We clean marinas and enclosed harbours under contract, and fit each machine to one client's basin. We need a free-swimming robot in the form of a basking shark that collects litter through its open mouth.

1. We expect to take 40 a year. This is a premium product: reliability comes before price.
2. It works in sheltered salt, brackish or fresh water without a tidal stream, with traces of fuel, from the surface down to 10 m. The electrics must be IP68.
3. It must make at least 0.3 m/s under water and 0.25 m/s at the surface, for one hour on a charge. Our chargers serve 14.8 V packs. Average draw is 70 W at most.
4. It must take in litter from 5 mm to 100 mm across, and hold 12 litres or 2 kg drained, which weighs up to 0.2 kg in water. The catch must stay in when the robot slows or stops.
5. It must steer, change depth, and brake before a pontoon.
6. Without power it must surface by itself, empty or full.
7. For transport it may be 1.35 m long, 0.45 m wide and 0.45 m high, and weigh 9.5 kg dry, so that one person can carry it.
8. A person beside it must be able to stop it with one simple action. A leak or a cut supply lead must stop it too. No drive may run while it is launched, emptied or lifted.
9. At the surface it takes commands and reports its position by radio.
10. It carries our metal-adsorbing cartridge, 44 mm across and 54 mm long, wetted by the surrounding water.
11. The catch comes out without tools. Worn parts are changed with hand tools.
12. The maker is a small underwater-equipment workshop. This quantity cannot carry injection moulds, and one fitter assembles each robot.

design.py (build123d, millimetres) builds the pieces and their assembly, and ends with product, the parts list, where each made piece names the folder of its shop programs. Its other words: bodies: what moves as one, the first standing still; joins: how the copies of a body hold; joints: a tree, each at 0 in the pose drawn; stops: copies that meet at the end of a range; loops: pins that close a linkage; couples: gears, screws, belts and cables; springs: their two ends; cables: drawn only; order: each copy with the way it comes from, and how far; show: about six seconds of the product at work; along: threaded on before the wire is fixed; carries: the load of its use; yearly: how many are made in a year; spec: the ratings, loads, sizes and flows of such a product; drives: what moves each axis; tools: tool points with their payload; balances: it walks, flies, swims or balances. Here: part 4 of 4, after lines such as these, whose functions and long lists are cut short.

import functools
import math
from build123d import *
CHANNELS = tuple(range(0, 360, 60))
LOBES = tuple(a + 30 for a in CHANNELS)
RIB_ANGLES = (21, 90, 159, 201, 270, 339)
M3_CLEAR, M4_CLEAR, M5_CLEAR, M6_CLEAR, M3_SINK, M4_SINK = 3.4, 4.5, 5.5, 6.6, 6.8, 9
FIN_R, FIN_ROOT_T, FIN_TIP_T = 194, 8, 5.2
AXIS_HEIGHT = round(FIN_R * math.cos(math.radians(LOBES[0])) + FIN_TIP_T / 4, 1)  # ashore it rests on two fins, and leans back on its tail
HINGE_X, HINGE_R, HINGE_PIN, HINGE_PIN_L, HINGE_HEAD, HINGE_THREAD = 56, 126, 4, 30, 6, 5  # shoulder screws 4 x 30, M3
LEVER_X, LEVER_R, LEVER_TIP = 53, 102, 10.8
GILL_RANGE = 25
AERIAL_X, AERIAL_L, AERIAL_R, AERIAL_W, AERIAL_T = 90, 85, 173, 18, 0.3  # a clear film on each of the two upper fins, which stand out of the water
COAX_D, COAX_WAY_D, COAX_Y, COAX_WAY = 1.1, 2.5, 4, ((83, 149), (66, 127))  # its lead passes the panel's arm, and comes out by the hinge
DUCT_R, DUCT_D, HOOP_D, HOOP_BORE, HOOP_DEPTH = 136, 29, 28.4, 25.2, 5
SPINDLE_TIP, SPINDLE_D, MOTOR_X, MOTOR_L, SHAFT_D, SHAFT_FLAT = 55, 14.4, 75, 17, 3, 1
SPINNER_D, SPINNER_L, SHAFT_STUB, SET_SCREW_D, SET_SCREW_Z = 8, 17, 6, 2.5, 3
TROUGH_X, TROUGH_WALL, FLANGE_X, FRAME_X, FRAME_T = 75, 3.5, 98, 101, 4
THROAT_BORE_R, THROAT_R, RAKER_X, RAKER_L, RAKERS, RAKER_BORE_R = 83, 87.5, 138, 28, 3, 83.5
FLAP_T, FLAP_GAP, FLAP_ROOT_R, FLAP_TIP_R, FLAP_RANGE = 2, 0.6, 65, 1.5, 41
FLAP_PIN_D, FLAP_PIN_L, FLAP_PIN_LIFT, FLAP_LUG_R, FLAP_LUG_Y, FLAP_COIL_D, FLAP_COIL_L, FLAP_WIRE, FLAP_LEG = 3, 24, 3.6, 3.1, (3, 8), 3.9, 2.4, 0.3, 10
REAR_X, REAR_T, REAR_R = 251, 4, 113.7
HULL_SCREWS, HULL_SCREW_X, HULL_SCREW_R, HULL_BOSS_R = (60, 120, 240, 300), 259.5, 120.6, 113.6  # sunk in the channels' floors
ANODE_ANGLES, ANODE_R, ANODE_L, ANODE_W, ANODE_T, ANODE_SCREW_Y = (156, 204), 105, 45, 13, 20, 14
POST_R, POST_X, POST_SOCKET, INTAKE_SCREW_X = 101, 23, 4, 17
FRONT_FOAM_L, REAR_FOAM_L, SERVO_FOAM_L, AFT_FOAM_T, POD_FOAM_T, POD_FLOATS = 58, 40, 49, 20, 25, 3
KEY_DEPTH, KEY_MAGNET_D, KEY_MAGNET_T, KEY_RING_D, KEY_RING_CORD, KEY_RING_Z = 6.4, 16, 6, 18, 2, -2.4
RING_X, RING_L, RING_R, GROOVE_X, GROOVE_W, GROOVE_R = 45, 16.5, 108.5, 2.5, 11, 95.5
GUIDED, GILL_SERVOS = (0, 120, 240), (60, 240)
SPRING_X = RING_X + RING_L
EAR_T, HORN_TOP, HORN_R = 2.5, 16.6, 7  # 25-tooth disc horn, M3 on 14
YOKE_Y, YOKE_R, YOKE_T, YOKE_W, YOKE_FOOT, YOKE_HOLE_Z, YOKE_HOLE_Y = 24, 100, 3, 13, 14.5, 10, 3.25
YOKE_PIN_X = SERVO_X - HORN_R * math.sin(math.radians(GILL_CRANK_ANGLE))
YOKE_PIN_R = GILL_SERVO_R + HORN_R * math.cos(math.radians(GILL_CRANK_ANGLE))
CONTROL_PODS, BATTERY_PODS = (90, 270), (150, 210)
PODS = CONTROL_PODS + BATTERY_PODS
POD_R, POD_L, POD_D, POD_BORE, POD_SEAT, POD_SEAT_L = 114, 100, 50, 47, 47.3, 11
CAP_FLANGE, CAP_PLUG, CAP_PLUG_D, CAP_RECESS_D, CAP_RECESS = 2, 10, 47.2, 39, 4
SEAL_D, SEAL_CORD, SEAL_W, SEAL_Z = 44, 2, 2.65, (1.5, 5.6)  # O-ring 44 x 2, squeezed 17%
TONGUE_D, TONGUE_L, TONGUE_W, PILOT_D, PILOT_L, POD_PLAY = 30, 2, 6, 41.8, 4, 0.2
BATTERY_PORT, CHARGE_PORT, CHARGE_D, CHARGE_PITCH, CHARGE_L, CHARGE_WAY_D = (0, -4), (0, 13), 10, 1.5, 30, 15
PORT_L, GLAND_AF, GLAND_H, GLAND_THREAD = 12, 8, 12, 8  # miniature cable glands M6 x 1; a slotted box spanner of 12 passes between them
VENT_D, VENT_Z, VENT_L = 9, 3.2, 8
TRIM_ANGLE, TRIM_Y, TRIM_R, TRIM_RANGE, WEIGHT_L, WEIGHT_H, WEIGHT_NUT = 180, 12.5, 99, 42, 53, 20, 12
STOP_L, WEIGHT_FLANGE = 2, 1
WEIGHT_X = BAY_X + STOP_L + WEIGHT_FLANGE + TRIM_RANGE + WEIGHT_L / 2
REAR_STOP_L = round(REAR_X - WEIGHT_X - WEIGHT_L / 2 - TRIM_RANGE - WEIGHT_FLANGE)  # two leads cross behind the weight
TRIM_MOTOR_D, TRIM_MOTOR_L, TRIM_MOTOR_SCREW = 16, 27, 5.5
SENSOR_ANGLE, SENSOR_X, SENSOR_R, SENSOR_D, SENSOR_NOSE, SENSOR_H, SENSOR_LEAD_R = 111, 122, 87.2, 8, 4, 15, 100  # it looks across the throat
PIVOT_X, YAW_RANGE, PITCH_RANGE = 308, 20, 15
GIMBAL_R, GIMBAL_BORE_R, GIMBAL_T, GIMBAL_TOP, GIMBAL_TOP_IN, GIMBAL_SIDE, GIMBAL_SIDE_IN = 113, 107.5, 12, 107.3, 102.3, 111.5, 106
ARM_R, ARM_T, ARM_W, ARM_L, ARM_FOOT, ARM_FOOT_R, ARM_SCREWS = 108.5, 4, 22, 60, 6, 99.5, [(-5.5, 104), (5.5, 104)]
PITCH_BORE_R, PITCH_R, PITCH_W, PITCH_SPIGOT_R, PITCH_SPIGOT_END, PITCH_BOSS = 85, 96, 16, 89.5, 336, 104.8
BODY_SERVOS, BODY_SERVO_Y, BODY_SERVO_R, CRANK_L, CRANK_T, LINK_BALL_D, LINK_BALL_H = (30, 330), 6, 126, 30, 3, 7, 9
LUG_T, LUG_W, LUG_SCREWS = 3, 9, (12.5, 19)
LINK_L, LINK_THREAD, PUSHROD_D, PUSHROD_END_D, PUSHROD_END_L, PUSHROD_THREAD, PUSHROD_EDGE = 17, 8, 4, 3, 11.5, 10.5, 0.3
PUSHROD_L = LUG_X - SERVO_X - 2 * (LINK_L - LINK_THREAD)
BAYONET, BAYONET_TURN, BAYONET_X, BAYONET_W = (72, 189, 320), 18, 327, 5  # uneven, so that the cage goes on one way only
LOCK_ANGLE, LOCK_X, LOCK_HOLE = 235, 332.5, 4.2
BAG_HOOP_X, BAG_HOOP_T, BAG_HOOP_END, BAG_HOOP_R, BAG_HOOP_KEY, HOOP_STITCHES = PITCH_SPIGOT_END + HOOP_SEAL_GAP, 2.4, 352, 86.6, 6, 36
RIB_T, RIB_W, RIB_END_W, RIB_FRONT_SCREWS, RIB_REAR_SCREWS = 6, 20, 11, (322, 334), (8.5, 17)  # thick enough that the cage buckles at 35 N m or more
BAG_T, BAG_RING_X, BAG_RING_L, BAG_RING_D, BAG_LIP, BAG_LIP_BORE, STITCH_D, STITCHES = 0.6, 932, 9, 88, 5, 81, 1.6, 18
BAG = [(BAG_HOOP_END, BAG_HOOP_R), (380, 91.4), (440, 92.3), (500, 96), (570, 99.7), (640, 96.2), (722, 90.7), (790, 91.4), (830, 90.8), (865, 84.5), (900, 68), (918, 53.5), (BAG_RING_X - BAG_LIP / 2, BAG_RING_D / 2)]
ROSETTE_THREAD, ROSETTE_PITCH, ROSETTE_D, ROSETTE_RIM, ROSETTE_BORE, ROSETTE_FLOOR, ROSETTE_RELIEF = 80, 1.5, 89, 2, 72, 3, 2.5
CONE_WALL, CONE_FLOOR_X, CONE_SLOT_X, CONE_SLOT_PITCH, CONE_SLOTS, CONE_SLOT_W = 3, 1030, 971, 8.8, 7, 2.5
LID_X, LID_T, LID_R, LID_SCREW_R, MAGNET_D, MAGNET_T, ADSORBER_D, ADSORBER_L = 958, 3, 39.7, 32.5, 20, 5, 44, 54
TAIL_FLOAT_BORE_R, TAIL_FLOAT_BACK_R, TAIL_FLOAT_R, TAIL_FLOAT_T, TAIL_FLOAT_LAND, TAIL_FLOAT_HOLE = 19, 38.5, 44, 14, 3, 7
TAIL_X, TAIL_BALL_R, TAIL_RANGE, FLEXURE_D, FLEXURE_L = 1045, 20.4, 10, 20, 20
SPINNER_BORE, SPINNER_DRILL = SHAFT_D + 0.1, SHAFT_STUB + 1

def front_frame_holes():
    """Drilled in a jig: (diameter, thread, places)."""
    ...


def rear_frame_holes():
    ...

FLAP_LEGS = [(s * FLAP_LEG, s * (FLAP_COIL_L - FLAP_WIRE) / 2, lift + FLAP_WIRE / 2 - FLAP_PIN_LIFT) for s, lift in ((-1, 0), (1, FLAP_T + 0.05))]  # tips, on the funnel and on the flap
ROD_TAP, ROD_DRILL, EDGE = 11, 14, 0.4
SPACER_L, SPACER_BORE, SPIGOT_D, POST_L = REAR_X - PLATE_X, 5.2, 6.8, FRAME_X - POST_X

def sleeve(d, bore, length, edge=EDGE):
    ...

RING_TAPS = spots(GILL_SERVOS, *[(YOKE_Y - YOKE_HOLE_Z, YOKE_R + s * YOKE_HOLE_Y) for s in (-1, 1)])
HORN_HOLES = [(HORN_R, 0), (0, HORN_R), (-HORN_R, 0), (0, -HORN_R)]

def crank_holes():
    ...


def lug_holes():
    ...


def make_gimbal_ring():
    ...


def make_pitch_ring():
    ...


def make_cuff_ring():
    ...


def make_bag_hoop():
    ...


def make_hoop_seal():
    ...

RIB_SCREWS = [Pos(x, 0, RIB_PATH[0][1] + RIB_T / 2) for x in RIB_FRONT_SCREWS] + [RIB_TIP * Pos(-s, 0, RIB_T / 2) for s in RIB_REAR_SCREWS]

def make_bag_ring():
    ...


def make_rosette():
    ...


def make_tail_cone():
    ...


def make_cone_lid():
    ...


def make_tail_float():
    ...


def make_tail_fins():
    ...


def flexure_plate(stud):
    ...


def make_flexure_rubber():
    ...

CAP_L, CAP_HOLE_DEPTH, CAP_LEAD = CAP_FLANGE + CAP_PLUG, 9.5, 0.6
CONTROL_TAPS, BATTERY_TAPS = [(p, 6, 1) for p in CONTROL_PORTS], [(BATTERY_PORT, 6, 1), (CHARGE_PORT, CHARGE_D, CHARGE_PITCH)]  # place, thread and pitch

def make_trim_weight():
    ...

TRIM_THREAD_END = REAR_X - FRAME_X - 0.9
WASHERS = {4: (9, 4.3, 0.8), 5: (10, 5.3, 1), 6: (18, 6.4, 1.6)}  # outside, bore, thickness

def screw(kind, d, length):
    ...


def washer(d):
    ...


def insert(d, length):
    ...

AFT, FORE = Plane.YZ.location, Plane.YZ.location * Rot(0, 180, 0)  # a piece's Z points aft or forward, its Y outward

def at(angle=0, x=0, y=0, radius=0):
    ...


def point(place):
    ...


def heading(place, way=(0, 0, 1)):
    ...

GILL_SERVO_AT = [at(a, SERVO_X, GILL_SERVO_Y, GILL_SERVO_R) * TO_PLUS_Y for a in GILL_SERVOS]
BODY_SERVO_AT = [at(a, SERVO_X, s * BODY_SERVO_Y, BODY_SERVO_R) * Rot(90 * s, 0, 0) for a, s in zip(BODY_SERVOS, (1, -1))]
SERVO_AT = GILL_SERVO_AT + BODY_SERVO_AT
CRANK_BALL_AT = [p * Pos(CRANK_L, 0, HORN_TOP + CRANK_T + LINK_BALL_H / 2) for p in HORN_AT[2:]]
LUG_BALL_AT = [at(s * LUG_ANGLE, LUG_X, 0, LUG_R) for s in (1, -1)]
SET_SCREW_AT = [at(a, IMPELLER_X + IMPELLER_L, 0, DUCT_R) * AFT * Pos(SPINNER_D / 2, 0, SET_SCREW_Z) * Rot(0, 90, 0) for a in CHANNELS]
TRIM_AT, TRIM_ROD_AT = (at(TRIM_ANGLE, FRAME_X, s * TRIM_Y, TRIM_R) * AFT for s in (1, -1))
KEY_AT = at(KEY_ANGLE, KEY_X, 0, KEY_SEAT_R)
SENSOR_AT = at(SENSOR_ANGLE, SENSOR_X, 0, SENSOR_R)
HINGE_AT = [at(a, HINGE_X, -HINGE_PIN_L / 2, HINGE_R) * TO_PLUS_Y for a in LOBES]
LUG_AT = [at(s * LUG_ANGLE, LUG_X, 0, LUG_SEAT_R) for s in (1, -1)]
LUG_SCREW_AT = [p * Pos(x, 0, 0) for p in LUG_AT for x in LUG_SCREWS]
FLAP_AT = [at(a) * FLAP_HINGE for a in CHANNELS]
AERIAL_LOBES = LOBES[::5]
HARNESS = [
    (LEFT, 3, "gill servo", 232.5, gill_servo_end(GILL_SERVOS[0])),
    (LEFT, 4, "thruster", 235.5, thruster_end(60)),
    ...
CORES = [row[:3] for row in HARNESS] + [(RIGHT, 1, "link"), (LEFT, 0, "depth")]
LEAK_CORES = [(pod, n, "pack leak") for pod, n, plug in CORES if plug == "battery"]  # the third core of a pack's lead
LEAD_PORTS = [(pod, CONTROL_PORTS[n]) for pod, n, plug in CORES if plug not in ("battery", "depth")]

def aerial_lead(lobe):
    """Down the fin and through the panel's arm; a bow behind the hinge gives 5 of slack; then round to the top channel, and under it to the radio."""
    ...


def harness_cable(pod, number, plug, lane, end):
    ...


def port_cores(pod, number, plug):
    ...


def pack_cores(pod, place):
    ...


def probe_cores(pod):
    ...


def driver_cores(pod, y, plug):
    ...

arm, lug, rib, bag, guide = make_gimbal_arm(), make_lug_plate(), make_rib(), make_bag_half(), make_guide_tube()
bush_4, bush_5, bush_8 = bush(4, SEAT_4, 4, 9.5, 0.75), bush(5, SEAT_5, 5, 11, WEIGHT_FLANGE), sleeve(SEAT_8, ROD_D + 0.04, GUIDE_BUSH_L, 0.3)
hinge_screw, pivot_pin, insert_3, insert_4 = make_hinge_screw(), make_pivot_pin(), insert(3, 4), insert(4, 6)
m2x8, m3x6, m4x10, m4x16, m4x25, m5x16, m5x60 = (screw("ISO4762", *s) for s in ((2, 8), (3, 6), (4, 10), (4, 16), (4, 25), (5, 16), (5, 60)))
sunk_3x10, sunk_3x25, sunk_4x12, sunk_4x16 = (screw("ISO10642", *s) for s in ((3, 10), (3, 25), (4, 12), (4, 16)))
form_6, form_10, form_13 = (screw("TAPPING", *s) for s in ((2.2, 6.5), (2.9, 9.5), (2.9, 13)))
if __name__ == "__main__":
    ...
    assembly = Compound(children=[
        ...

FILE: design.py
        at(TRIM_ANGLE, REAR_X, -TRIM_Y, TRIM_R) * FORE * sleeve(8, 5.1, REAR_STOP_L, 0.2),  # Rear sleeve-1
        at(TRIM_ANGLE, WEIGHT_X - WEIGHT_L / 2, 0, TRIM_R) * AFT * make_trim_weight(),  # Trim weight-1
        *[at(TRIM_ANGLE, WEIGHT_X + s * WEIGHT_L / 2, -TRIM_Y, TRIM_R) * way * bush_5 for s, way in ((-1, FORE), (1, AFT))],  # Weight bush
        *[at(a, REAR_X + REAR_T, 0, ARM_R) * arm for a in (0, 180)],  # Gimbal arm
        *[at(a, REAR_X + REAR_T + ARM_FOOT, *p) * AFT * m4x10 for a in (0, 180) for p in ARM_SCREWS],  # Arm screw
        at(0, PIVOT_X - GIMBAL_T / 2) * AFT * make_gimbal_ring(),  # Gimbal ring-1
        *[at(a, PIVOT_X, 0, r) * bush_5 for a, r in ((0, GIMBAL_TOP), (180, GIMBAL_TOP), (90, PITCH_BOSS), (270, PITCH_BOSS))],  # Pivot bush
        *[at(a, PIVOT_X, 0, r) * pivot_pin for a, r in ((0, ARM_R + ARM_T), (180, ARM_R + ARM_T), (90, GIMBAL_SIDE), (270, GIMBAL_SIDE))],  # Pivot pin
        at() * make_pitch_ring(),  # Pitch ring-1
        at(LOCK_ANGLE, LOCK_X, 0, PITCH_R - 0.1) * insert_3,  # Lock insert-1
        at(LOCK_ANGLE, LOCK_X, 0, PITCH_R) * screw("DIN653", 3, 10),  # Lock screw-1
        at() * make_cuff_ring(),  # Cuff ring-1
        *[at(a) * rib for a in RIB_ANGLES],  # Rib
        *[at(a) * p * Pos(0, 0, -RIB_T) * insert_3 for a in RIB_ANGLES for p in RIB_SCREWS],  # Rib insert
        *[at(a) * p * sunk_3x10 for a in RIB_ANGLES for p in RIB_SCREWS],  # Rib screw
        at() * make_bag_hoop(),  # Bag hoop-1
        at(0, BAG_HOOP_X) * FORE * make_hoop_seal(),  # Hoop seal-1
        *[at(a) * bag for a in (0, 180)],  # Bag half
        at(0, BAG_RING_X) * AFT * make_bag_ring(),  # Bag ring-1
        at(0, BAG_RING_X) * AFT * make_rosette(),  # Rosette-1
        at() * make_tail_cone(),  # Tail cone-1
        at() * make_cone_lid(),  # Cone lid-1
        at(0, LID_X - TAIL_FLOAT_T) * AFT * make_tail_float(),  # Tail float-1
        *[at(a, LID_X, 0, LID_SCREW_R) * FORE * form_10 for a in (0, 180)],  # Lid screw
        at(0, LID_X + LID_T) * AFT * sleeve(MAGNET_D, 0, MAGNET_T, 0.2),  # Magnet-1
        at(0, LID_X + LID_T + MAGNET_T) * AFT * sleeve(ADSORBER_D, 0, ADSORBER_L, 2),  # Adsorber-1
        at(0, CONE_FLOOR_X) * FORE * washer(6),  # Flexure washer-1
        at(0, CONE_FLOOR_X - WASHERS[6][2]) * FORE * screw("ISO4762", 6, 12),  # Flexure screw-1

        at(0, TAIL_X - FLEXURE_L / 2) * AFT * flexure_plate(False),  # Flexure nut plate-1
        at(0, TAIL_X - FLEXURE_L / 2) * AFT * make_flexure_rubber(),  # Flexure rubber-1
        at(0, TAIL_X + FLEXURE_L / 2) * FORE * flexure_plate(True),  # Flexure stud plate-1
        at(0, TAIL_X + FLEXURE_L / 2) * FORE * insert(6, 8),  # Tail insert-1
        at() * make_tail_fins(),  # Tail fins-1
    ])


# ================================================================ the product
def copies(name, first, last=None):
    return [f"{name}-{k}" for k in (range(first, last + 1) if last else range(1, first + 1))]


def made(name, material, finish, **more):
    return {name: {"folder": name.lower().replace(" ", "_"), "material": material, "finish": finish, **more}}


def bought(names, what, material, finish, **more):
    return {name: {"bought": what, "material": material, "finish": finish, **more} for name in names.split(", ")}


def fastener(names, size):
    return bought(names, size, STAINLESS, "stainless steel")


def thread(male, d, pitch, start, end):
    return {"male": male, "d": d, "pitch": pitch, "from": list(start), "to": list(end)}


def taps(holes, thickness):
    pitches = {3: 0.5, 4: 0.7}
    return [thread(False, m, pitches[m], point(p), point(p * Pos(0, 0, thickness))) for _, m, places in holes if m for p in places]


def hinge(name, on, moves, place, way=(0, 0, 1), **more):
    return {"name": name, "type": "hinge", "on": on, "moves": moves, "at": point(place), "axis": heading(place, way), **more}


def put(names, way, travel, **more):
    return {"put": [names] if isinstance(names, str) else names, "from": way, "travel": travel, **more}


def each(name, places, travel, first=1, way=(0, 0, 1)):
    """One step a copy, each from its own direction."""
    return [put(f"{name}{' ' if name[0] == '@' else '-'}{first + k}", heading(p, way), travel) for k, p in enumerate(places)]


def group(name, *steps):
    return {"group": name, "steps": [s for step in steps for s in (step if isinstance(step, list) else [step])]}


def first(name):
    return {"put": [name]}


ORANGE, STAINLESS, SHEET_ALU, BAR_ALU, ACETAL = "#ff9a1f plastic", "stainless steel 316", "aluminium 5052-H32", "aluminium 6061-T6", "acetal (POM)"
MOTOR = "flooded brushless outrunner motor 1108, 900 KV, 4 ohm, potted stator, 14.8 V 11 W, 12 mN m at 4600 rpm, shaft 3 with flat"
SERVO = "sealed standard servo IP68, 14.8 V, 3 A and 4.4 N m at stall, 400 deg/s, 340:1, ball bearings, 12-bit encoder, torque limit, with 25T disc horn"
TRIM_DRIVE = "sealed gear motor 16 mm IP68 with encoder and lead screw M6 x 1, 14.8 V 2 W, 300 rpm"
BALL_LINK, FLEXURE = "ball link M3, ball 7, stainless in nylon", "rubber buffer mount 20 x 20 M6, stainless, stud 18 mm and tapped hole"
FROM_FRONT, FROM_REAR = [-1, 0, 0], [1, 0, 0]
PORT_THREAD, GLAND_THREADS = ([thread(True, 6, 1, (0, 0, 0), (0, 0, -length))] for length in (PORT_L, GLAND_THREAD))


def port_threads(ports):
    return [thread(False, d, pitch, (x, y, -PILOT_L), (x, y, CAP_L - CAP_RECESS)) for (x, y), d, pitch in ports]


def rod_threads(d, pitch, length):
    return [thread(False, d, pitch, (0, 0, z), (0, 0, z + ROD_TAP)) for z in (0, length - ROD_TAP)]


PIECES = {
    **made("Intake", "resin", "#1450ff clear"),
    **made("Gill panel", "resin", "clear"),
    **made("Thruster body", "PA12", "#16307a plastic"),
    **made("Right impeller", "PA12", "#c4c8cc plastic"),
    **made("Left impeller", "PA12", "#c4c8cc plastic"),
    **made("Spinner", BAR_ALU, "blue anodised aluminium", threads=[thread(False, SET_SCREW_D, 0.45, (SPINNER_BORE / 2, 0, SET_SCREW_Z), (SPINNER_D / 2, 0, SET_SCREW_Z))]),
    **made("Gill frame", "PA12", ORANGE),
    **made("Hull", "PA12", ORANGE),
    **made("Gill screen", "PP", "#8b8d90 plastic"),
    **made("Nose float", "foam", "white"),
    **made("Servo float", "foam", "white"),
    **made("Top float", "foam", "white"),
    **made("Side float", "foam", "white"),
    **made("Corner float", "foam", "white"),
    **made("Upper float", "foam", "white"),
    **made("Lower float", "foam", "white"),
    **made("Front frame", SHEET_ALU, "anodised aluminium", threads=taps(front_frame_holes(), FRAME_T)),
    **made("Rear frame", SHEET_ALU, "anodised aluminium", threads=taps(rear_frame_holes(), REAR_T)),
    **made("Pod plate", "ABS", "black plastic"),
    **made("Stringer", BAR_ALU, "anodised aluminium", threads=rod_threads(5, 0.8, POD_L)),
    **made("Spacer", BAR_ALU, "anodised aluminium"),
    **made("Raker ring", "PA12", "#7a726c plastic"),
    **made("Flap", "PA12", ORANGE),
    **made("Throat ball", "PA12", ORANGE),
    **made("Guide post", BAR_ALU, "anodised aluminium", threads=rod_threads(4, 0.7, POST_L)),
    **made("Slide ring", BAR_ALU, "anodised aluminium", threads=[thread(False, 3, 0.5, point(p * Pos(0, 0, RING_L - 3)), point(p * Pos(0, 0, RING_L))) for p in RING_TAPS]),
    **made("Gill spring", "stainless spring steel 301", "stainless steel"),
    **made("Yoke", STAINLESS, "stainless steel"),
    **made("Servo bracket", "PA12", "black plastic"),
    **made("Crank", STAINLESS, "stainless steel", threads=taps(crank_holes(), CRANK_T)),
    **made("Pushrod", STAINLESS, "stainless steel", threads=[thread(True, PUSHROD_END_D, 0.5, (0, 0, z), (0, 0, z + PUSHROD_THREAD)) for z in (0, PUSHROD_L - PUSHROD_THREAD)]),
    **made("Pod tube", BAR_ALU, "anodised aluminium"),
    **made("Front cap", ACETAL, "white plastic", threads=[thread(False, 6, 1, (0, 0, VENT_Z), (0, 0, CAP_L))]),
    **made("Control cap", ACETAL, "white plastic", threads=port_threads(CONTROL_TAPS)),
    **made("Battery cap", ACETAL, "white plastic", threads=port_threads(BATTERY_TAPS)),
    **made("Board tray", "PA12", "black plastic"),
    **made("Control board", "FR4", "green"),
    **made("Trim rod", STAINLESS, "stainless steel"),
    **made("Trim weight", "phosphor bronze", "black paint", threads=[thread(False, 6, 1, (TRIM_Y, 0, 0), (TRIM_Y, 0, WEIGHT_NUT))]),
    **made("Gimbal arm", BAR_ALU, "anodised aluminium"),
    **made("Gimbal ring", BAR_ALU, "anodised aluminium"),
    **made("Pitch ring", "PA12", ORANGE),
    **made("Cuff ring", "PA12", "white plastic"),
    **made("Rib", "PP", ORANGE),
    **made("Bag half", "fabric", "#ffffff clear"),
    **made("Bag ring", "PP", "white plastic", threads=[thread(False, ROSETTE_THREAD, ROSETTE_PITCH, (0, 0, 0), (0, 0, BAG_RING_L))]),
    **made("Rosette", "PP", "white plastic", threads=[thread(True, ROSETTE_THREAD, ROSETTE_PITCH, (0, 0, 0), (0, 0, BAG_RING_L - ROSETTE_RELIEF))]),
    **made("Tail cone", "PA12", ORANGE),
    **made("Cone lid", "PA12", "white plastic"),
    **made("Tail fins", "PA12", ORANGE),
    **made("Flank float", "foam", "white"),
    **made("Crown float", "foam", "white"),
    **made("Pivot pin", STAINLESS, "stainless steel"),
    **made("Yoke pin", "phosphor bronze", "bronze"),
    **made("Stop key", "PA12", ORANGE),
    **made("Mouth screen", "PA12", "white plastic"),
    **made("Guide tube", BAR_ALU, "anodised aluminium"),
    **made("Lug plate", STAINLESS, "stainless steel", threads=taps(lug_holes(), LUG_T)),
    **made("Bag hoop", "PA12", "white plastic"),
    **made("Tail float", "foam", "white"),
    **made("Battery pad", "foam", "black"),
    **made("Collar", "silicone", ORANGE),
    **made("Flap ring", "PA12", ORANGE),
    **made("Throat seal", "foam", "black"),
    **made("Hoop seal", "foam", "black"),
    **made("Ball float", "foam", "white"),
    **made("Shoulder float", "foam", "white"),
    **made("Keel float", "foam", "white"),
    **made("Pod float", "foam", "white"),
    **made("Lip float", "foam", "white"),
    **made("Left bracket", "PA12", "black plastic"),
    **made("Right bracket", "PA12", "black plastic"),
    **bought("Thruster stator", MOTOR, "potted copper and steel", "black plastic", grams=5),
    **bought("Thruster rotor", MOTOR, STAINLESS, "blue anodised aluminium", grams=7),
    **bought("Servo case", SERVO, "aluminium", "black anodised aluminium", grams=72),
    **bought("Servo output", SERVO, "aluminium", "red anodised aluminium", grams=5, threads=[thread(False, 3, 0.5, (x, y, HORN_TOP - 3.5), (x, y, HORN_TOP)) for x, y in HORN_HOLES]),
    **bought("Trim motor", TRIM_DRIVE, STAINLESS, "stainless steel", grams=24, threads=[thread(False, 2, 0.4, (0, s * TRIM_MOTOR_SCREW, 0), (0, s * TRIM_MOTOR_SCREW, -5)) for s in (-1, 1)]),
    **bought("Trim screw", TRIM_DRIVE, STAINLESS, "stainless steel", grams=29, threads=[thread(True, 6, 1, (0, 0, 0.1), (0, 0, TRIM_THREAD_END))]),
    **bought("Link ball", BALL_LINK, STAINLESS, "stainless steel", grams=1.3),
    **bought("Link socket", BALL_LINK, "PA6-GF30", "black plastic", grams=0.6, threads=[thread(False, 3, 0.5, (LINK_L - LINK_THREAD - 1, 0, 0), (LINK_L, 0, 0))]),
    **bought("Battery", "lithium-ion pack 4S1P 18650, 14.8 V 2.6 Ah 10 A, with protection, balancer, thermistor and a fused, diode-blocked charge port", "lithium-ion cells", "blue plastic", grams=200),
    **bought("Thruster driver", "three-channel sensorless brushless driver, 20 x 20 stack, 4S, 12 A a channel", "FR4", "black plastic", grams=6),
    **bought("Lead gland", "miniature cable gland M6 x 1 with O-ring, 8 across flats, cable 2.5 to 3 mm, IP68 to 10 bar", STAINLESS, "stainless steel", grams=3, threads=GLAND_THREADS),
    **bought("Power gland", "miniature cable gland M6 x 1 with O-ring, 8 across flats, cable 3 to 3.5 mm, IP68 to 10 bar", STAINLESS, "stainless steel", grams=3, threads=GLAND_THREADS),
    **bought("Charge socket", "dry-mate bulkhead socket M10 x 1.5 with face seal and screw-on blanking plug, 3 pins, 10 A, IP68", "PEEK", "black plastic", grams=7, threads=[thread(True, CHARGE_D, CHARGE_PITCH, (0, 0, 0), (0, 0, -PORT_L))]),
    **bought("Leak probe", "sponge-tipped leak probe with two leads", "cellulose sponge and FR4", "blue plastic", grams=0.3),
    **bought("Vent plug", "pressure relief and vacuum test plug M6 with face seal", "PEEK", "red plastic", grams=0.6, threads=[thread(True, 6, 1, (0, 0, 0), (0, 0, -VENT_L))]),
    **bought("Depth sensor", "bulkhead pressure sensor M6, 0 to 3 bar, 3.3 V I2C", "titanium", "stainless steel", grams=3, threads=PORT_THREAD),
    **bought("Turbidity sensor", f"potted backscatter turbidity sensor, nose {SENSOR_D}, 3.3 V", "PVC", "black plastic", grams=3),
    **bought("Radio", "potted GNSS receiver, compass and LoRa radio with two coaxial leads, 3.3 V 0.15 A, serial", "epoxy", "black plastic", grams=15),
    **bought("Aerial", f"transparent self-adhesive film antenna {AERIAL_L} x {AERIAL_W}, 860 to 1610 MHz, sealed, on a coaxial lead of {COAX_D}", "PET", "clear", grams=0.6, flexible=True),
    **bought("Anode", f"zinc bar anode {ANODE_L} x {ANODE_T} x {ANODE_W}, two holes {M4_CLEAR}", "zinc", "zinc", grams=79),
    **bought("Flap spring", f"torsion spring, wire {FLAP_WIRE}, {FLAP_COIL_D + FLAP_WIRE:g} outside, 7 turns, legs {FLAP_LEG}, 0.9 N mm a radian", STAINLESS, "stainless steel", grams=0.06, flexible=True),
    **bought("Key magnet", f"MAGNET {KEY_MAGNET_D}x{KEY_MAGNET_T}", "neodymium N52, epoxy coated", "black plastic"),
    **bought("Key O-ring", f"ORING {KEY_RING_D}x{KEY_RING_CORD}", "rubber NBR, 50 shore a", "black rubber"),
    **bought("Adsorber", "chelating resin cartridge 44 x 54 in a mesh sleeve", "ion exchange resin", "dark brown plastic", grams=70),
    **bought("Magnet", f"MAGNET {MAGNET_D}x{MAGNET_T}", "neodymium, epoxy coated", "black plastic"),
    **bought("Flexure nut plate", FLEXURE, STAINLESS, "stainless steel", grams=5.8, threads=[thread(False, 6, 1, (0, 0, 0), (0, 0, 6))]),
    **bought("Flexure rubber", FLEXURE, "rubber, 55 shore a", "black", grams=5.6, flexible=True),
    **bought("Flexure stud plate", FLEXURE, STAINLESS, "stainless steel", grams=8.6, threads=[thread(True, 6, 1, (0, 0, 0), (0, 0, -18))]),
    **bought("Cap seal", f"ORING {SEAL_D}x{SEAL_CORD}", "rubber NBR", "black rubber"),
    **bought("Hinge bush, Screw bush", "flanged plain bush 4 x 5.5 x 4, flange 9.5, plastic", "filled pa6 with solid lubricant", "light grey plastic", grams=0.12),
    **bought("Pivot bush, Weight bush", "flanged plain bush 5 x 7 x 5, flange 11, plastic", "filled pa6 with solid lubricant", "light grey plastic", grams=0.2),
    **bought("Ring bush", "plain sleeve bush 8 x 10 x 8, plastic", "filled pa6 with solid lubricant", "light grey plastic", grams=0.3),
    **bought("Stop sleeve", f"nylon spacer sleeve 8 x 5.1 x {STOP_L}", "PA6", "white plastic", grams=0.2),
    **bought("Rear sleeve", f"nylon spacer sleeve 8 x 5.1 x {REAR_STOP_L}", "PA6", "white plastic", grams=0.2),
    **bought("Hinge screw", "shoulder screw 4 x 30, M3, stainless", STAINLESS, "stainless steel", grams=3.8, threads=[thread(True, 3, 0.5, (0, 0, 0), (0, 0, -HINGE_THREAD))]),
    **bought("Lock screw", "knurled thumb screw M3 x 10, low, head 12 x 2.5", STAINLESS, "stainless steel", grams=2.7, threads=[thread(True, 3, 0.5, (0, 0, 0), (0, 0, -10))]),
    **bought("Hull screw", "ISO10642 M4x16", STAINLESS, "#ff9a1f paint"),
    **bought("Pylon screw", "ISO10642 M3x25", STAINLESS, "#16307a paint"),
    **fastener("Flap pin", f"ISO2338 {FLAP_PIN_D}x{FLAP_PIN_L}"),
    **fastener("Foot screw", "ISO7380 M4x12"),
    **fastener("Foot washer", "ISO7089 M4"),
    **fastener("Lock insert, Lug insert, Rib insert, Pylon insert", "INSERT M3x4"),
    **fastener("Hull insert", "INSERT M4x6"),
    **fastener("Tail insert", "INSERT M6x8"),
    **fastener("Set screw", f"ISO4026 M{SET_SCREW_D}x3"),
    **fastener("Motor screw", "ISO4762 M2x8"),
    **fastener("Yoke screw, Crank screw", "ISO4762 M3x6"),
    **fastener("Arm screw", "ISO4762 M4x10"),
    **fastener("Anode screw", "ISO4762 M4x25"),
    **fastener("Intake screw", "ISO4762 M4x16"),
    **fastener("Front screw", "ISO4762 M5x16"),
    **fastener("Rear screw", "ISO4762 M5x60"),
    **fastener("Flexure screw", "ISO4762 M6x12"),
    **fastener("Pin screw, Lug screw", "ISO7380 M3x8"),
    **fastener("Link screw", "ISO7380 M3x12"),
    **fastener("Hinge nut", "ISO4032 M3"),
    **fastener("Link nut", "ISO4035 M3"),
    **fastener("Front washer, Rear washer", "ISO7089 M5"),
    **bought("Flexure washer", "large washer ISO7093 M6, 18 x 1.6, stainless", STAINLESS, "stainless steel", grams=2.8),
    **fastener("Rib screw", "ISO10642 M3x10"),
    **fastener("Post screw", "ISO10642 M4x12"),
    **fastener("Board screw, Driver screw", "TAPPING 2.2x6.5"),
    **fastener("Servo screw, Tray screw, Lid screw", "TAPPING 2.9x9.5"),
    **fastener("Frame screw", "TAPPING 2.9x13"),
}
SIX = range(1, 7)
IMPELLERS = [f"{('Right', 'Left')[k % 2]} impeller-{k // 2 + 1}" for k in range(6)]
CHANNEL_AT, LOBE_AT, PIVOT_AT = [at(a) for a in CHANNELS], [at(a) for a in LOBES], [at(a) for a in (0, 180, 90, 270)]
RIB_SCREW_AT = [at(a) * p for a in RIB_ANGLES for p in RIB_SCREWS]
ALONG_Y = (0, 1, 0)
# each float of the hull, and what it is glued to
PLATE_FOAM = [(name, "Pod plate-1") for name in ("Top float-1", *copies("Side float", 2))]
FRONT_FOAM = [*[(name, "Top float-1") for name in ("Servo float-1", "Shoulder float-1", *copies("Corner float", 2))], ("Flank float-1", "Side float-1"), *[(name, "Side float-2") for name in copies("Corner float", 3, 4)]]
AFT_FOAM = [(name, "Pod plate-1") for name in ("Upper float-1", *copies("Lower float", 2))]
LANE_FOAM = [("Crown float-1", "Upper float-1"), *[(f"Keel float-{k}", f"Lower float-{k}") for k in (1, 2)]]


def pod_steps(k):
    """Pod k is loaded on the bench; 1 and 2 hold the boards, 3 and 4 the batteries. Each lead passes its gland before its contacts go into their keyed plug.
    The caps go in with the vent open; then the pod is drawn to a vacuum, which tests it and holds them in."""
    pod = PODS[k - 1]
    out, under = heading(at(pod)), heading(at(pod), (0, 0, -1))
    rear = f"Control cap-{k}" if k < 3 else f"Battery cap-{k - 2}"
    fittings = [f"Lead gland-{n + 1}" for n, (a, _) in enumerate(LEAD_PORTS) if a == pod] + [f"Power gland-{k}"] + [["Depth sensor-1"], [], ["Charge socket-1"], ["Charge socket-2"]][k - 1]
    load = [put(f"Battery-{k - 2}", FROM_REAR, 20), put([f"Battery pad-{k - 2}", f"Leak probe-{k - 2}"], FROM_REAR, 10)] if k > 2 else [
        put(f"Board tray-{k}", FROM_REAR, 20), put(copies("Tray screw", 2 * k - 1, 2 * k), FROM_REAR, 90),
        put(f"Thruster driver-{k}", under, 20), put(copies("Driver screw", 4 * k - 3, 4 * k), under, 25),
        put(f"Control board-{k}", out, 35), put(copies("Board screw", 4 * k - 3, 4 * k), out, 35)]
    return [
        group(f"rear cap {k}", first(rear), put(copies("Cap seal", 2 * k + 7, 2 * k + 8), FROM_FRONT, 15), put(fittings, FROM_REAR, 15)),
        group(f"front cap {k}", first(f"Front cap-{k}"), put(copies("Cap seal", 2 * k - 1, 2 * k), FROM_REAR, 15), load),
        group(f"pod {k}", first(f"Pod tube-{k}"), put(f"@front cap {k}", FROM_FRONT, 100), put(f"@rear cap {k}", FROM_REAR, 20), put(f"Vent plug-{k}", FROM_FRONT, 15),
              [put(name, out, 20) for name in copies("Pod float", POD_FLOATS * (k - 1) + 1, POD_FLOATS * k)]),
    ]


def servo_steps(k, bracket):
    out = heading(SERVO_AT[k - 1])
    return group(f"servo {k}", first(bracket), put([f"Servo case-{k}", f"Servo output-{k}"], out, 35), put(copies("Servo screw", 4 * k - 3, 4 * k), out, 25))


# The head is built nose down. Screws that clamp plastic are drawn to about 400 N (0.4 N m on M5) and set with thread locker.
# Stainless screws go into aluminium with jointing compound; the tie rods' seats are scraped bare, which bonds both frames to the anodes.
ORDER = [
    *[group(f"thruster {k}", first(f"Thruster body-{k}"), put([f"Thruster stator-{k}", f"Thruster rotor-{k}"], FROM_REAR, 40), put(IMPELLERS[k - 1], FROM_REAR, 40), put(f"Spinner-{k}", FROM_REAR, 15),
            each("Set screw", [SET_SCREW_AT[k - 1]], 8, k)) for k in SIX],
    *[group(f"pushrod {k}", first(f"Pushrod-{k}"), put(f"Link nut-{k}", FROM_FRONT, 15), put(f"Link nut-{k + 2}", FROM_REAR, 15),
            put([f"Link socket-{k}", f"Link ball-{k}"], FROM_FRONT, 12), put([f"Link socket-{k + 2}", f"Link ball-{k + 2}"], FROM_REAR, 12)) for k in (1, 2)],
    *[group(f"crank {k}", first(f"Crank-{k}"), put(f"@pushrod {k}", heading(p), 15), put(f"Link screw-{k}", heading(p), 15)) for k, p in enumerate(BODY_SERVO_AT, 1)],
    *[servo_steps(k, bracket) for k, bracket in enumerate((*copies("Servo bracket", 2), "Left bracket-1", "Right bracket-1"), 1)],
    *[step for k in range(1, 5) for step in pod_steps(k)],
    *[group(f"guide {k}", first(f"Guide tube-{k}"), put(f"Ring bush-{k}", FROM_FRONT, 10), put(f"Ring bush-{k + 3}", FROM_REAR, 10)) for k in (1, 2, 3)],
    group("slide", first("Slide ring-1"), put([f"@guide {k}" for k in (1, 2, 3)], FROM_REAR, 40), put(copies("Yoke", 2), FROM_REAR, 15), put(copies("Yoke screw", 4), FROM_REAR, 100)),
    group("floats", first("Pod plate-1"), put([name for name, _ in PLATE_FOAM], FROM_FRONT, 10), put("Radio-1", FROM_FRONT, 45), put([name for name, _ in FRONT_FOAM], FROM_FRONT, 10),
          put([name for name, _ in AFT_FOAM], FROM_REAR, 10), put([name for name, _ in LANE_FOAM], FROM_REAR, 10)),
    group("flaps", first("Flap ring-1"), [put(f"Flap-{k}", FROM_REAR, 15) for k in SIX], put(copies("Flap spring", 6), FROM_REAR, 20),
          [{"put": [f"Flap pin-{k}"], "path": [heading(p, (0, FLAP_PIN_L + 1, 0)), [15, 0, 0]]} for k, p in enumerate(CHANNEL_AT, 1)], put("Throat seal-1", FROM_REAR, 10)),
    group("weight", first("Trim weight-1"), put("Weight bush-1", FROM_FRONT, 10), put("Weight bush-2", FROM_REAR, 10)),
    group("rear frame", first("Rear frame-1"), put("Screw bush-1", FROM_FRONT, 10)),
    group("throat ball", first("Throat ball-1"), each("Hull insert", [at(a) for a in HULL_SCREWS], 10), put("Ball float-1", FROM_REAR, 80)),
    group("pitch ring", first("Pitch ring-1"), each("Pivot bush", PIVOT_AT[2:], 10, 3), each("Lug insert", LUG_SCREW_AT, 12), each("Lug plate", LUG_AT, 10), each("Lug screw", LUG_SCREW_AT, 12)),
    group("gimbal", first("Gimbal ring-1"), each("Pivot bush", PIVOT_AT[:2], 10), put("@pitch ring", FROM_REAR, 40), each("Pivot pin", PIVOT_AT[2:], 15, 3)),
    group("hull", first("Hull-1"), put(copies("Gill screen", 6), FROM_FRONT, 145), put("Collar-1", FROM_REAR, 15)),
    group("intake", first("Intake-1"), put(copies("Lip float", 6), FROM_REAR, 55), put(copies("Hinge nut", 6), FROM_REAR, 20)),
    *[group(f"panel {k}", first(f"Gill panel-{k}"), each("Hinge bush", [LOBE_AT[k - 1]], 10, 2 * k - 1, ALONG_Y), each("Hinge bush", [LOBE_AT[k - 1]], 10, 2 * k, (0, -1, 0)),
            [put(f"Aerial-{n}", heading(at(a), ALONG_Y), 10) for n, a in enumerate(AERIAL_LOBES, 1) if a == LOBES[k - 1]]) for k in SIX],
    group("fins", first("Tail fins-1"), put("Tail insert-1", FROM_FRONT, 30), put(["Flexure nut plate-1", "Flexure rubber-1", "Flexure stud plate-1"], FROM_FRONT, 45)),
    group("key", first("Stop key-1"), put("Key magnet-1", heading(KEY_AT, (0, 0, -1)), 10), put("Key O-ring-1", heading(KEY_AT, (0, 0, -1)), 10)),
    group("lid", first("Cone lid-1"), put("Magnet-1", FROM_REAR, 15), put("Tail float-1", FROM_FRONT, 25)),
    group("tail", first("Tail cone-1"), [put(f"Rib insert-{k + 1}", heading(p), 12) for k, p in enumerate(RIB_SCREW_AT) if k % 4 > 1], put("@fins", FROM_REAR, 20), put("Flexure washer-1", FROM_FRONT, 100),
          put("Flexure screw-1", FROM_FRONT, 100), put("Adsorber-1", FROM_FRONT, 85), put("@lid", FROM_FRONT, 35), put(copies("Lid screw", 2), FROM_FRONT, 35)),
    group("cage", first("Cuff ring-1"), [put(f"Rib insert-{k + 1}", heading(p), 10) for k, p in enumerate(RIB_SCREW_AT) if k % 4 < 2], each("Lock insert", [at(LOCK_ANGLE)], 10),
          put("Bag hoop-1", FROM_FRONT, 40), put("Hoop seal-1", FROM_FRONT, 25), put("Bag half-1", [0, 0, 1], 110), put("Bag half-2", [0, 0, -1], 110), put("Bag ring-1", FROM_REAR, 15),
          put("Rosette-1", FROM_REAR, 15), put("@tail", FROM_REAR, 15), each("Rib", [at(a) for a in RIB_ANGLES], 70), each("Rib screw", RIB_SCREW_AT, 15)),
    first("Gill frame-1"),
    *each("Pylon insert", CHANNEL_AT, 10),
    put("Front frame-1", FROM_REAR, 45),
    *each("Turbidity sensor", [SENSOR_AT], 15),
    put(copies("Guide post", 6), FROM_FRONT, 80),
    put(copies("Post screw", 6), FROM_REAR, 45),
    put(copies("Stringer", 6), FROM_REAR, 40),
    put(copies("Front washer", 6), FROM_FRONT, 60),
    put(copies("Front screw", 6), FROM_FRONT, 80),
    put(["@servo 1", "@servo 2"], FROM_REAR, 105),
    put(copies("Frame screw", 4), FROM_FRONT, 80),
    put(["Trim motor-1", "Trim screw-1"], FROM_FRONT, 240),
    put(copies("Motor screw", 2), FROM_REAR, 160),
    put(copies("Gill spring", 3), FROM_FRONT, 80),
    put("@slide", FROM_FRONT, 130),
    *each("Yoke pin", GILL_SERVO_AT, 12),
    *each("Pin screw", GILL_SERVO_AT, 12),
    put(["@servo 3", "@servo 4"], FROM_REAR, 105),
    put(copies("Foot washer", 6), FROM_REAR, 60),
    put(copies("Foot screw", 6), FROM_REAR, 70),
    put(["@crank 1", "@crank 2"], FROM_REAR, 70),
    *each("Crank screw", [p for p in BODY_SERVO_AT for _ in range(2)], 10),
    put("Trim rod-1", FROM_REAR, 160),
    put("Stop sleeve-1", FROM_REAR, 155),
    put("@weight", FROM_REAR, 110),
    put("Rear sleeve-1", FROM_REAR, 15),
    *[put(f"Raker ring-{k}", FROM_REAR, 130) for k in range(1, RAKERS + 1)],
    put("@floats", FROM_REAR, 200),
    put("@flaps", FROM_REAR, 55),
    put(copies("Spacer", 6), FROM_REAR, 95),
    put("@rear frame", FROM_REAR, 90),
    put("@throat ball", FROM_REAR, 90),
    put(copies("Anode", 2), FROM_REAR, 90),
    put(copies("Anode screw", 4), FROM_REAR, 95),
    put(copies("Rear washer", 6), FROM_REAR, 90),
    put(copies("Rear screw", 6), FROM_REAR, 150),
    put(copies("Gimbal arm", 2), FROM_REAR, 95),
    put(copies("Arm screw", 4), FROM_REAR, 95),
    put("@gimbal", FROM_REAR, 65),
    *each("Pivot pin", PIVOT_AT[:2], 15),
    *each("Link screw", LUG_BALL_AT, 17, 3),
    *each("@pod", [at(a) for a in PODS], 70),
    *each("Nose float", LOBE_AT, 60),
    put("Mouth screen-1", FROM_FRONT, 80),
    put("@intake", FROM_FRONT, 70),
    put(copies("Intake screw", 6), FROM_FRONT, 115),
    *each("@thruster", CHANNEL_AT, 40),
    *each("Pylon screw", CHANNEL_AT, 30),
    put("@hull", FROM_REAR, 245),
    *each("Hull screw", [at(a) for a in HULL_SCREWS], 25),
    *[{"put": [f"@panel {k + 1}"], "path": [heading(p, way) for way in ((0, 0, 15), (4, 0, 0), (0, 0, 55))]} for k, p in enumerate(LOBE_AT)],
    *each("Hinge screw", HINGE_AT, 90),
    put("@cage", FROM_REAR, 35, turn={"at": point(at()), "axis": [1, 0, 0], "angle": BAYONET_TURN}),
    *each("Lock screw", [at(LOCK_ANGLE)], 15),
    put("@key", heading(KEY_AT), 15),
]


def swim(second, gills, yaw, pitch, trim):
    thrusters = {f"thruster {k}": (-1) ** k * 540 * second for k in SIX}
    flaps = {f"flap {k}": 0 if gills or not (yaw or pitch) else FLAP_RANGE for k in SIX}
    return {"move": {"gill 1": gills, "gill 4": gills, "yaw": yaw, "pitch": pitch, "tail root": -yaw / 2, "trim": trim, **thrusters, **flaps}, "seconds": 1}


product = {
    "name": "MIMUI basking shark marine debris collector",
    "yearly": 40,
    "pieces": PIECES,
    "bodies": {
        "head": ["Gill frame-1"],
        **{f"rotor {k}": [f"Thruster rotor-{k}", IMPELLERS[k - 1], f"Spinner-{k}", f"Set screw-{k}"] for k in SIX},
        **{f"panel {k}": [f"Gill panel-{k}", *copies("Hinge bush", 2 * k - 1, 2 * k), *[f"Aerial-{n}" for n, a in enumerate(AERIAL_LOBES, 1) if a == LOBES[k - 1]]] for k in SIX},
        **{f"flap {k}": [f"Flap-{k}"] for k in SIX},
        "slide ring": ["Slide ring-1", *copies("Guide tube", 3), *copies("Ring bush", 6), *copies("Yoke", 2), *copies("Yoke screw", 4)],
        **{f"gill horn {k}": [f"Servo output-{k}", f"Yoke pin-{k}", f"Pin screw-{k}"] for k in (1, 2)},
        **{f"crank {k}": [f"Servo output-{k + 2}", f"Crank-{k}", *copies("Crank screw", 2 * k - 1, 2 * k), f"Link ball-{k}", f"Link screw-{k}"] for k in (1, 2)},
        **{f"pushrod {k}": [f"Pushrod-{k}", f"Link socket-{k}", f"Link socket-{k + 2}", f"Link nut-{k}", f"Link nut-{k + 2}"] for k in (1, 2)},
        "trim screw": ["Trim screw-1"],
        "trim weight": ["Trim weight-1", *copies("Weight bush", 2)],
        "gimbal": ["Gimbal ring-1", *copies("Pivot bush", 2), *copies("Pivot pin", 3, 4)],
        "cage": ["Pitch ring-1", *copies("Pivot bush", 3, 4), *copies("Lug insert", 4), *copies("Lug plate", 2), *copies("Lug screw", 4), *copies("Link ball", 3, 4), *copies("Link screw", 3, 4),
                 "Lock insert-1", "Lock screw-1", "Cuff ring-1", *copies("Rib", 6), *copies("Rib insert", 24), "Bag hoop-1", "Hoop seal-1", "Tail float-1",
                 *copies("Rib screw", 24), *copies("Bag half", 2), "Bag ring-1", "Rosette-1", "Tail cone-1", "Cone lid-1", *copies("Lid screw", 2), "Magnet-1", "Adsorber-1", "Flexure washer-1", "Flexure screw-1", "Flexure nut plate-1"],
        "tail": ["Tail fins-1", "Tail insert-1", "Flexure stud plate-1", "Flexure rubber-1"],
    },
    "joins": [
        *[[f"Thruster stator-{k}", f"Thruster body-{k}", "glue"] for k in SIX],
        *[[f"Nose float-{k}", "Gill frame-1", "glue"] for k in SIX],
        *[[f"Lip float-{k}", "Intake-1", "glue"] for k in SIX],
        *[[f"Hinge bush-{k + 1}", f"Gill panel-{k // 2 + 1}", "press"] for k in range(12)],
        *[[f"Hinge nut-{k}", "Intake-1", "glue"] for k in SIX],
        *[[name, "Slide ring-1", "glue"] for name in copies("Guide tube", 3)],
        *[[f"Ring bush-{k + 1}", f"Guide tube-{k % 3 + 1}", "press"] for k in range(6)],
        *[[name, "Trim weight-1", "press"] for name in copies("Weight bush", 2)],
        ["Screw bush-1", "Rear frame-1", "press"],
        *[[f"Pivot bush-{k + 1}", ("Gimbal ring-1", "Pitch ring-1")[k // 2], "press"] for k in range(4)],
        *[[f"Pivot pin-{k + 1}", seat, "glue"] for k, seat in enumerate(("Gimbal arm-1", "Gimbal arm-2", "Gimbal ring-1", "Gimbal ring-1"))],
        *[[f"{name}-{k}", f"Battery-{k}", "glue"] for name in ("Battery pad", "Leak probe") for k in (1, 2)],
        *[[f"Aerial-{n}", f"Gill panel-{LOBES.index(a) + 1}", "glue"] for n, a in enumerate(AERIAL_LOBES, 1)],
        *[[name, "Flap ring-1", "glue"] for name in (*copies("Flap pin", 6), "Throat seal-1")],
        ["Hoop seal-1", "Bag hoop-1", "glue"],
        ["Collar-1", "Hull-1", "snap"],
        ["Key magnet-1", "Stop key-1", "glue"],
        ["Key O-ring-1", "Stop key-1", "press"],
        ["Key O-ring-1", "Hull-1", "snap"],
        ["Cone lid-1", "Rosette-1", "snap"],
        # The inserts are of stainless steel, knurled and melted in, not pressed cold
        *[[name, "Throat ball-1", "press"] for name in copies("Hull insert", 4)],
        *[[name, "Pitch ring-1", "press"] for name in copies("Lug insert", 4)],
        ["Lock insert-1", "Cuff ring-1", "press"],
        *[[name, "Gill frame-1", "press"] for name in copies("Pylon insert", 6)],
        *[[f"Rib insert-{k + 1}", "Cuff ring-1" if k % 4 < 2 else "Tail cone-1", "press"] for k in range(24)],
        ["Tail insert-1", "Tail fins-1", "press"],
        ["Magnet-1", "Cone lid-1", "glue"],
        *[[name, "Trim rod-1", "glue"] for name in ("Stop sleeve-1", "Rear sleeve-1")],
        # Thread locker, on the screws of what turns or rocks.
        *[[f"Set screw-{k}", f"Spinner-{k}", "glue"] for k in SIX],
        *[[f"Crank screw-{k + 1}", f"Servo output-{k // 2 + 3}", "glue"] for k in range(4)],
        *[[f"Pin screw-{k}", f"Servo output-{k}", "glue"] for k in (1, 2)],
        *[[f"Link screw-{k + 1}", seat, "glue"] for k, seat in enumerate(copies("Crank", 2) + copies("Lug plate", 2))],
        *[[f"Lug screw-{k}", f"Lug insert-{k}", "glue"] for k in range(1, 5)],
        *[[name, "Front frame-1", "glue"] for name in copies("Foot screw", 6)],
        *[[*pair, "glue"] for pair in PLATE_FOAM + FRONT_FOAM + AFT_FOAM + LANE_FOAM],
        *[[f"Pod float-{k + 1}", f"Pod tube-{k // POD_FLOATS + 1}", "glue"] for k in range(POD_FLOATS * len(PODS))],
        ["Radio-1", "Top float-1", "glue"],
        ["Turbidity sensor-1", "Gill frame-1", "glue"],
        ["Tail float-1", "Cone lid-1", "glue"],
        ["Ball float-1", "Throat ball-1", "glue"],
        *[[half, other, "sew"] for half in copies("Bag half", 2) for other in ("Bag hoop-1", "Bag ring-1")],
        ["Bag half-1", "Bag half-2", "sew"],
    ],

    "joints": [
        hinge("yaw", "head", "gimbal", at(0, PIVOT_X), range=[-YAW_RANGE, YAW_RANGE]),
        hinge("pitch", "gimbal", "cage", at(0, PIVOT_X), ALONG_Y, range=[-PITCH_RANGE, PITCH_RANGE]),
        hinge("tail root", "cage", "tail", at(0, TAIL_X), range=[-TAIL_RANGE, TAIL_RANGE], flexes="Flexure rubber-1"),  # the rubber bends in pitch too
        *[hinge(f"gill {k + 1}", "head", f"panel {k + 1}", at(a, HINGE_X, 0, HINGE_R), (0, -1, 0), **({} if k % 3 else {"range": [0, GILL_RANGE]})) for k, a in enumerate(LOBES)],
        {"name": "gill slide", "type": "slide", "on": "head", "moves": "slide ring", "at": point(at(0, RING_X)), "axis": [1, 0, 0]},
        *[hinge(f"gill servo {k + 1}", "head", f"gill horn {k + 1}", p) for k, p in enumerate(GILL_SERVO_AT)],
        *[hinge(f"body servo {k + 1}", "head", f"crank {k + 1}", p) for k, p in enumerate(BODY_SERVO_AT)],
        *[{"name": f"rod end {k + 1}", "type": "ball", "on": f"crank {k + 1}", "moves": f"pushrod {k + 1}", "at": point(p), "axis": [1, 0, 0]} for k, p in enumerate(CRANK_BALL_AT)],
        *[hinge(f"thruster {k + 1}", "head", f"rotor {k + 1}", at(a, MOTOR_X + MOTOR_L / 2, 0, DUCT_R) * AFT) for k, a in enumerate(CHANNELS)],
        {"name": "trim", "type": "slide", "on": "head", "moves": "trim weight", "at": point(at(TRIM_ANGLE, WEIGHT_X, -TRIM_Y, TRIM_R)), "axis": [1, 0, 0], "range": [-TRIM_RANGE, TRIM_RANGE]},
        hinge("trim screw", "head", "trim screw", TRIM_AT),
        *[hinge(f"flap {k}", "head", f"flap {k}", p, (0, -1, 0), range=[0, FLAP_RANGE], holds_by="load") for k, p in enumerate(FLAP_AT, 1)],
    ],
    "loops": [
        *[{"type": "slot", "between": ["slide ring", f"panel {k + 1}"], "at": point(at(a, LEVER_X, 0, LEVER_R)), "axis": heading(at(a), ALONG_Y), "along": heading(at(a))} for k, a in enumerate(LOBES)],
        # The gill springs keep the rear wall of each yoke's window on its pin.
        *[{"type": "slot", "between": ["slide ring", f"gill horn {k + 1}"], "at": point(at(a, YOKE_PIN_X, YOKE_Y - YOKE_T / 2, YOKE_PIN_R)), "axis": heading(at(a), ALONG_Y), "along": heading(at(a))} for k, a in enumerate(GILL_SERVOS)],
        *[{"type": "ball", "between": [f"pushrod {k + 1}", "cage"], "at": point(p)} for k, p in enumerate(LUG_BALL_AT)],
    ],
    "couples": [{"follows": "trim screw", "drive": "trim", "ratio": -360, "between": ["Trim screw-1", "Trim weight-1"]}],
    "stops": [
        *[{"joint": "trim", "at": s * TRIM_RANGE, "between": [f"Weight bush-{k}", sleeve_name]} for k, s, sleeve_name in ((1, -1, "Stop sleeve-1"), (2, 1, "Rear sleeve-1"))],
        *[{"joint": f"flap {k}", "at": end, "between": [f"Flap-{k}", seat]} for k in SIX for end, seat in ((0, "Flap ring-1"), (FLAP_RANGE, "Throat ball-1"))],
    ],
    "springs": [
        *[{"copy": f"Gill spring-{k + 1}", "from": ["slide ring", point(at(a, SPRING_X, 0, POST_R))], "to": ["head", point(at(a, FLANGE_X, 0, POST_R))]} for k, a in enumerate(GUIDED)],
        *[{"copy": f"Flap spring-{k}", "from": ["head", point(p * Pos(FLAP_LEGS[0]))], "to": [f"flap {k}", point(p * Pos(FLAP_LEGS[1]))]} for k, p in enumerate(FLAP_AT, 1)],
    ],
    "drives": [
        # A servo gives 1.45 N m for good, a third of its stall; the two pushrods add to 4.2 times that in yaw and 4.9 in pitch.
        # Both servos work both axes and share their stroke, so that full yaw leaves about 3 degrees of pitch; each is listed under one
        {"joint": "yaw", "by": ["Servo case-3", "Servo output-3"], "rated": 6, "peak": 18, "speed": 150, "with": "pitch"},
        {"joint": "pitch", "by": ["Servo case-4", "Servo output-4"], "rated": 7, "peak": 21, "speed": 120, "with": "yaw"},
        # The gill servos are limited to 1.45 N m: together they pull the one ring of all six panels with 410 N or more. Only the springs, 88 to 132 N, shut the panels.
        # Shut, the panels lie on the hull; open, they brake, and spill the water that the mouth screen has strained.
        # A yoke gives 3 times the servo's torque at the panels. Each servo is listed under one panel
        {"joint": "gill 1", "by": ["Servo case-1", "Servo output-1"], "rated": 4.4, "peak": 4.4, "speed": 15, "with": "gill 4"},
        {"joint": "gill 4", "by": ["Servo case-2", "Servo output-2"], "rated": 4.4, "peak": 4.4, "speed": 15, "with": "gill 1"},
        # An impeller takes 12 mN m at 4,600 rpm and pushes 0.93 N: six make 0.37 m/s, and 0.46 m/s at the peak of 5,800 rpm. It is for harbours and sheltered water.
        *[{"joint": f"thruster {k}", "by": [f"Thruster stator-{k}", f"Thruster rotor-{k}"], "rated": 0.012, "peak": 0.019, "speed": 34800} for k in SIX],
        {"joint": "trim", "by": ["Trim motor-1", "Trim screw-1"], "rated": 20, "peak": 60, "speed": 5},
    ],
    # 2 kg of drained litter weigh 0.2 kg in water at most; the floats carry that with 150 g to spare at sea, and 70 g in fresh water without the anodes.
    # Empty, the tail is light by 0.4 N m; full, it is heavy by 0.4 N m. The trim weight takes 0.31 N m either way, and the righting moment
    # of 1.4 N m a radian leaves 4 degrees when dived. When level trim needs the weight's front stop, the controller ends the run and turns home.
    # Floating litter is gathered at the surface: 2 kg of it lift 230 g, until the cage's top comes out of the water, 7 degrees nose down.
    "tools": [{"on": "Rosette-1", "at": point(at(0, BAG[5][0])), "payload_kg": 0.2}],
    "carries": [{"on": ["Rosette-1"], "newtons": 20, "way": FROM_REAR}],  # the litter, when it is lifted out by the mouth
    "balances": True,
    # Rails, once on each side:
    #   14.8 V, 10 A: battery pod with its protection, power cable, plug J1, fuse F1 of 10 A. Each pack is charged at 1.3 A through its own socket and fused port.
    #   Key line, 8 V, 5 mA: fed through the reed SW1 while the stop key is in, and pulled down on both boards. Under 4.7 V all is off, so a leak means stop.
    #   Drive 14.8 V, 9.5 A peak: switch Q1, on only while the key line holds Q4 on and the controller, which reads the key again with the sensor U6, arms Q2.
    #   The controller arms it only on a radio command once it is afloat, so that no hand is at the neck or the impellers.
    #   3.3 V, 0.3 A: step-down converter U1, which the key line enables through Q4 and Q3. With the key out, a board takes a few microamperes.
    # Three thrusters a side, 0.75 A and 1.7 A peak each: the 12 A channels of the thruster driver (J2, J9), a three-core cable each.
    # At the surface the top thruster lies in the waterline, so it and the bottom one rest; the other four make 0.3 m/s.
    # A gill servo, limited to 1 A, and a body servo, 3 A at stall, with their encoders: drive rail and a serial line, J3 and J4.
    # Trim motor, 0.5 A at stall, with its encoder: bridge U5 and J5 of the right board.
    # Turbidity sensor (left), and radio with GNSS and compass (right): J6. Depth sensor: J8 of the left board.
    # The radio's two aerials lie on the upper fins, 10 to 40 clear of the sea with any catch, once trimmed; each has a coaxial lead.
    # Inertial sensor U4 and leak pads, on both long edges, are on each board; the leak probe of each battery pod reaches J10 by the power cable's third core.
    # The link cable, J7, carries data and the key line, so that the one key switches both sides off.
    # Every lead passes a gland, and its keyed plug lies in the dry. There are no brakes or fans.
    # The driver's signal lead ends in a Molex PicoBlade plug, J9, which fits neither of the sensors' JST SH sockets, J6 and J8.
    "cables": [
        *[harness_cable(*row) for row in HARNESS],
        *[aerial_lead(a) for a in AERIAL_LOBES],
        *[core for row in CORES + LEAK_CORES for core in port_cores(*row)],
        *[core for pod in BATTERY_PODS for core in probe_cores(pod)],
        *[core for pod in BATTERY_PODS for place in (BATTERY_PORT, CHARGE_PORT) for core in pack_cores(pod, place)],
        *[core for pod in CONTROL_PODS for y, plug in ((-4, "driver power"), (4, "driver signals")) for core in driver_cores(pod, y, plug)],
    ],
    "order": ORDER,
    "show": [
        swim(1, gills=GILL_RANGE, yaw=12, pitch=0, trim=0),
        swim(2, gills=GILL_RANGE, yaw=-18, pitch=0, trim=TRIM_RANGE / 2),
        swim(3, gills=0, yaw=18, pitch=0, trim=TRIM_RANGE),
        swim(4, gills=0, yaw=0, pitch=-PITCH_RANGE, trim=0),
        swim(5, gills=GILL_RANGE, yaw=-12, pitch=4, trim=-TRIM_RANGE / 2),
        swim(6, gills=0, yaw=0, pitch=0, trim=0),
    ],
    "spec": {"size": [1211, 2 * FIN_R, 2 * AXIS_HEIGHT], "grams": 8500, "volts": 14.8, "watts": 70, "ip": 68, "run_hours": 1},
}
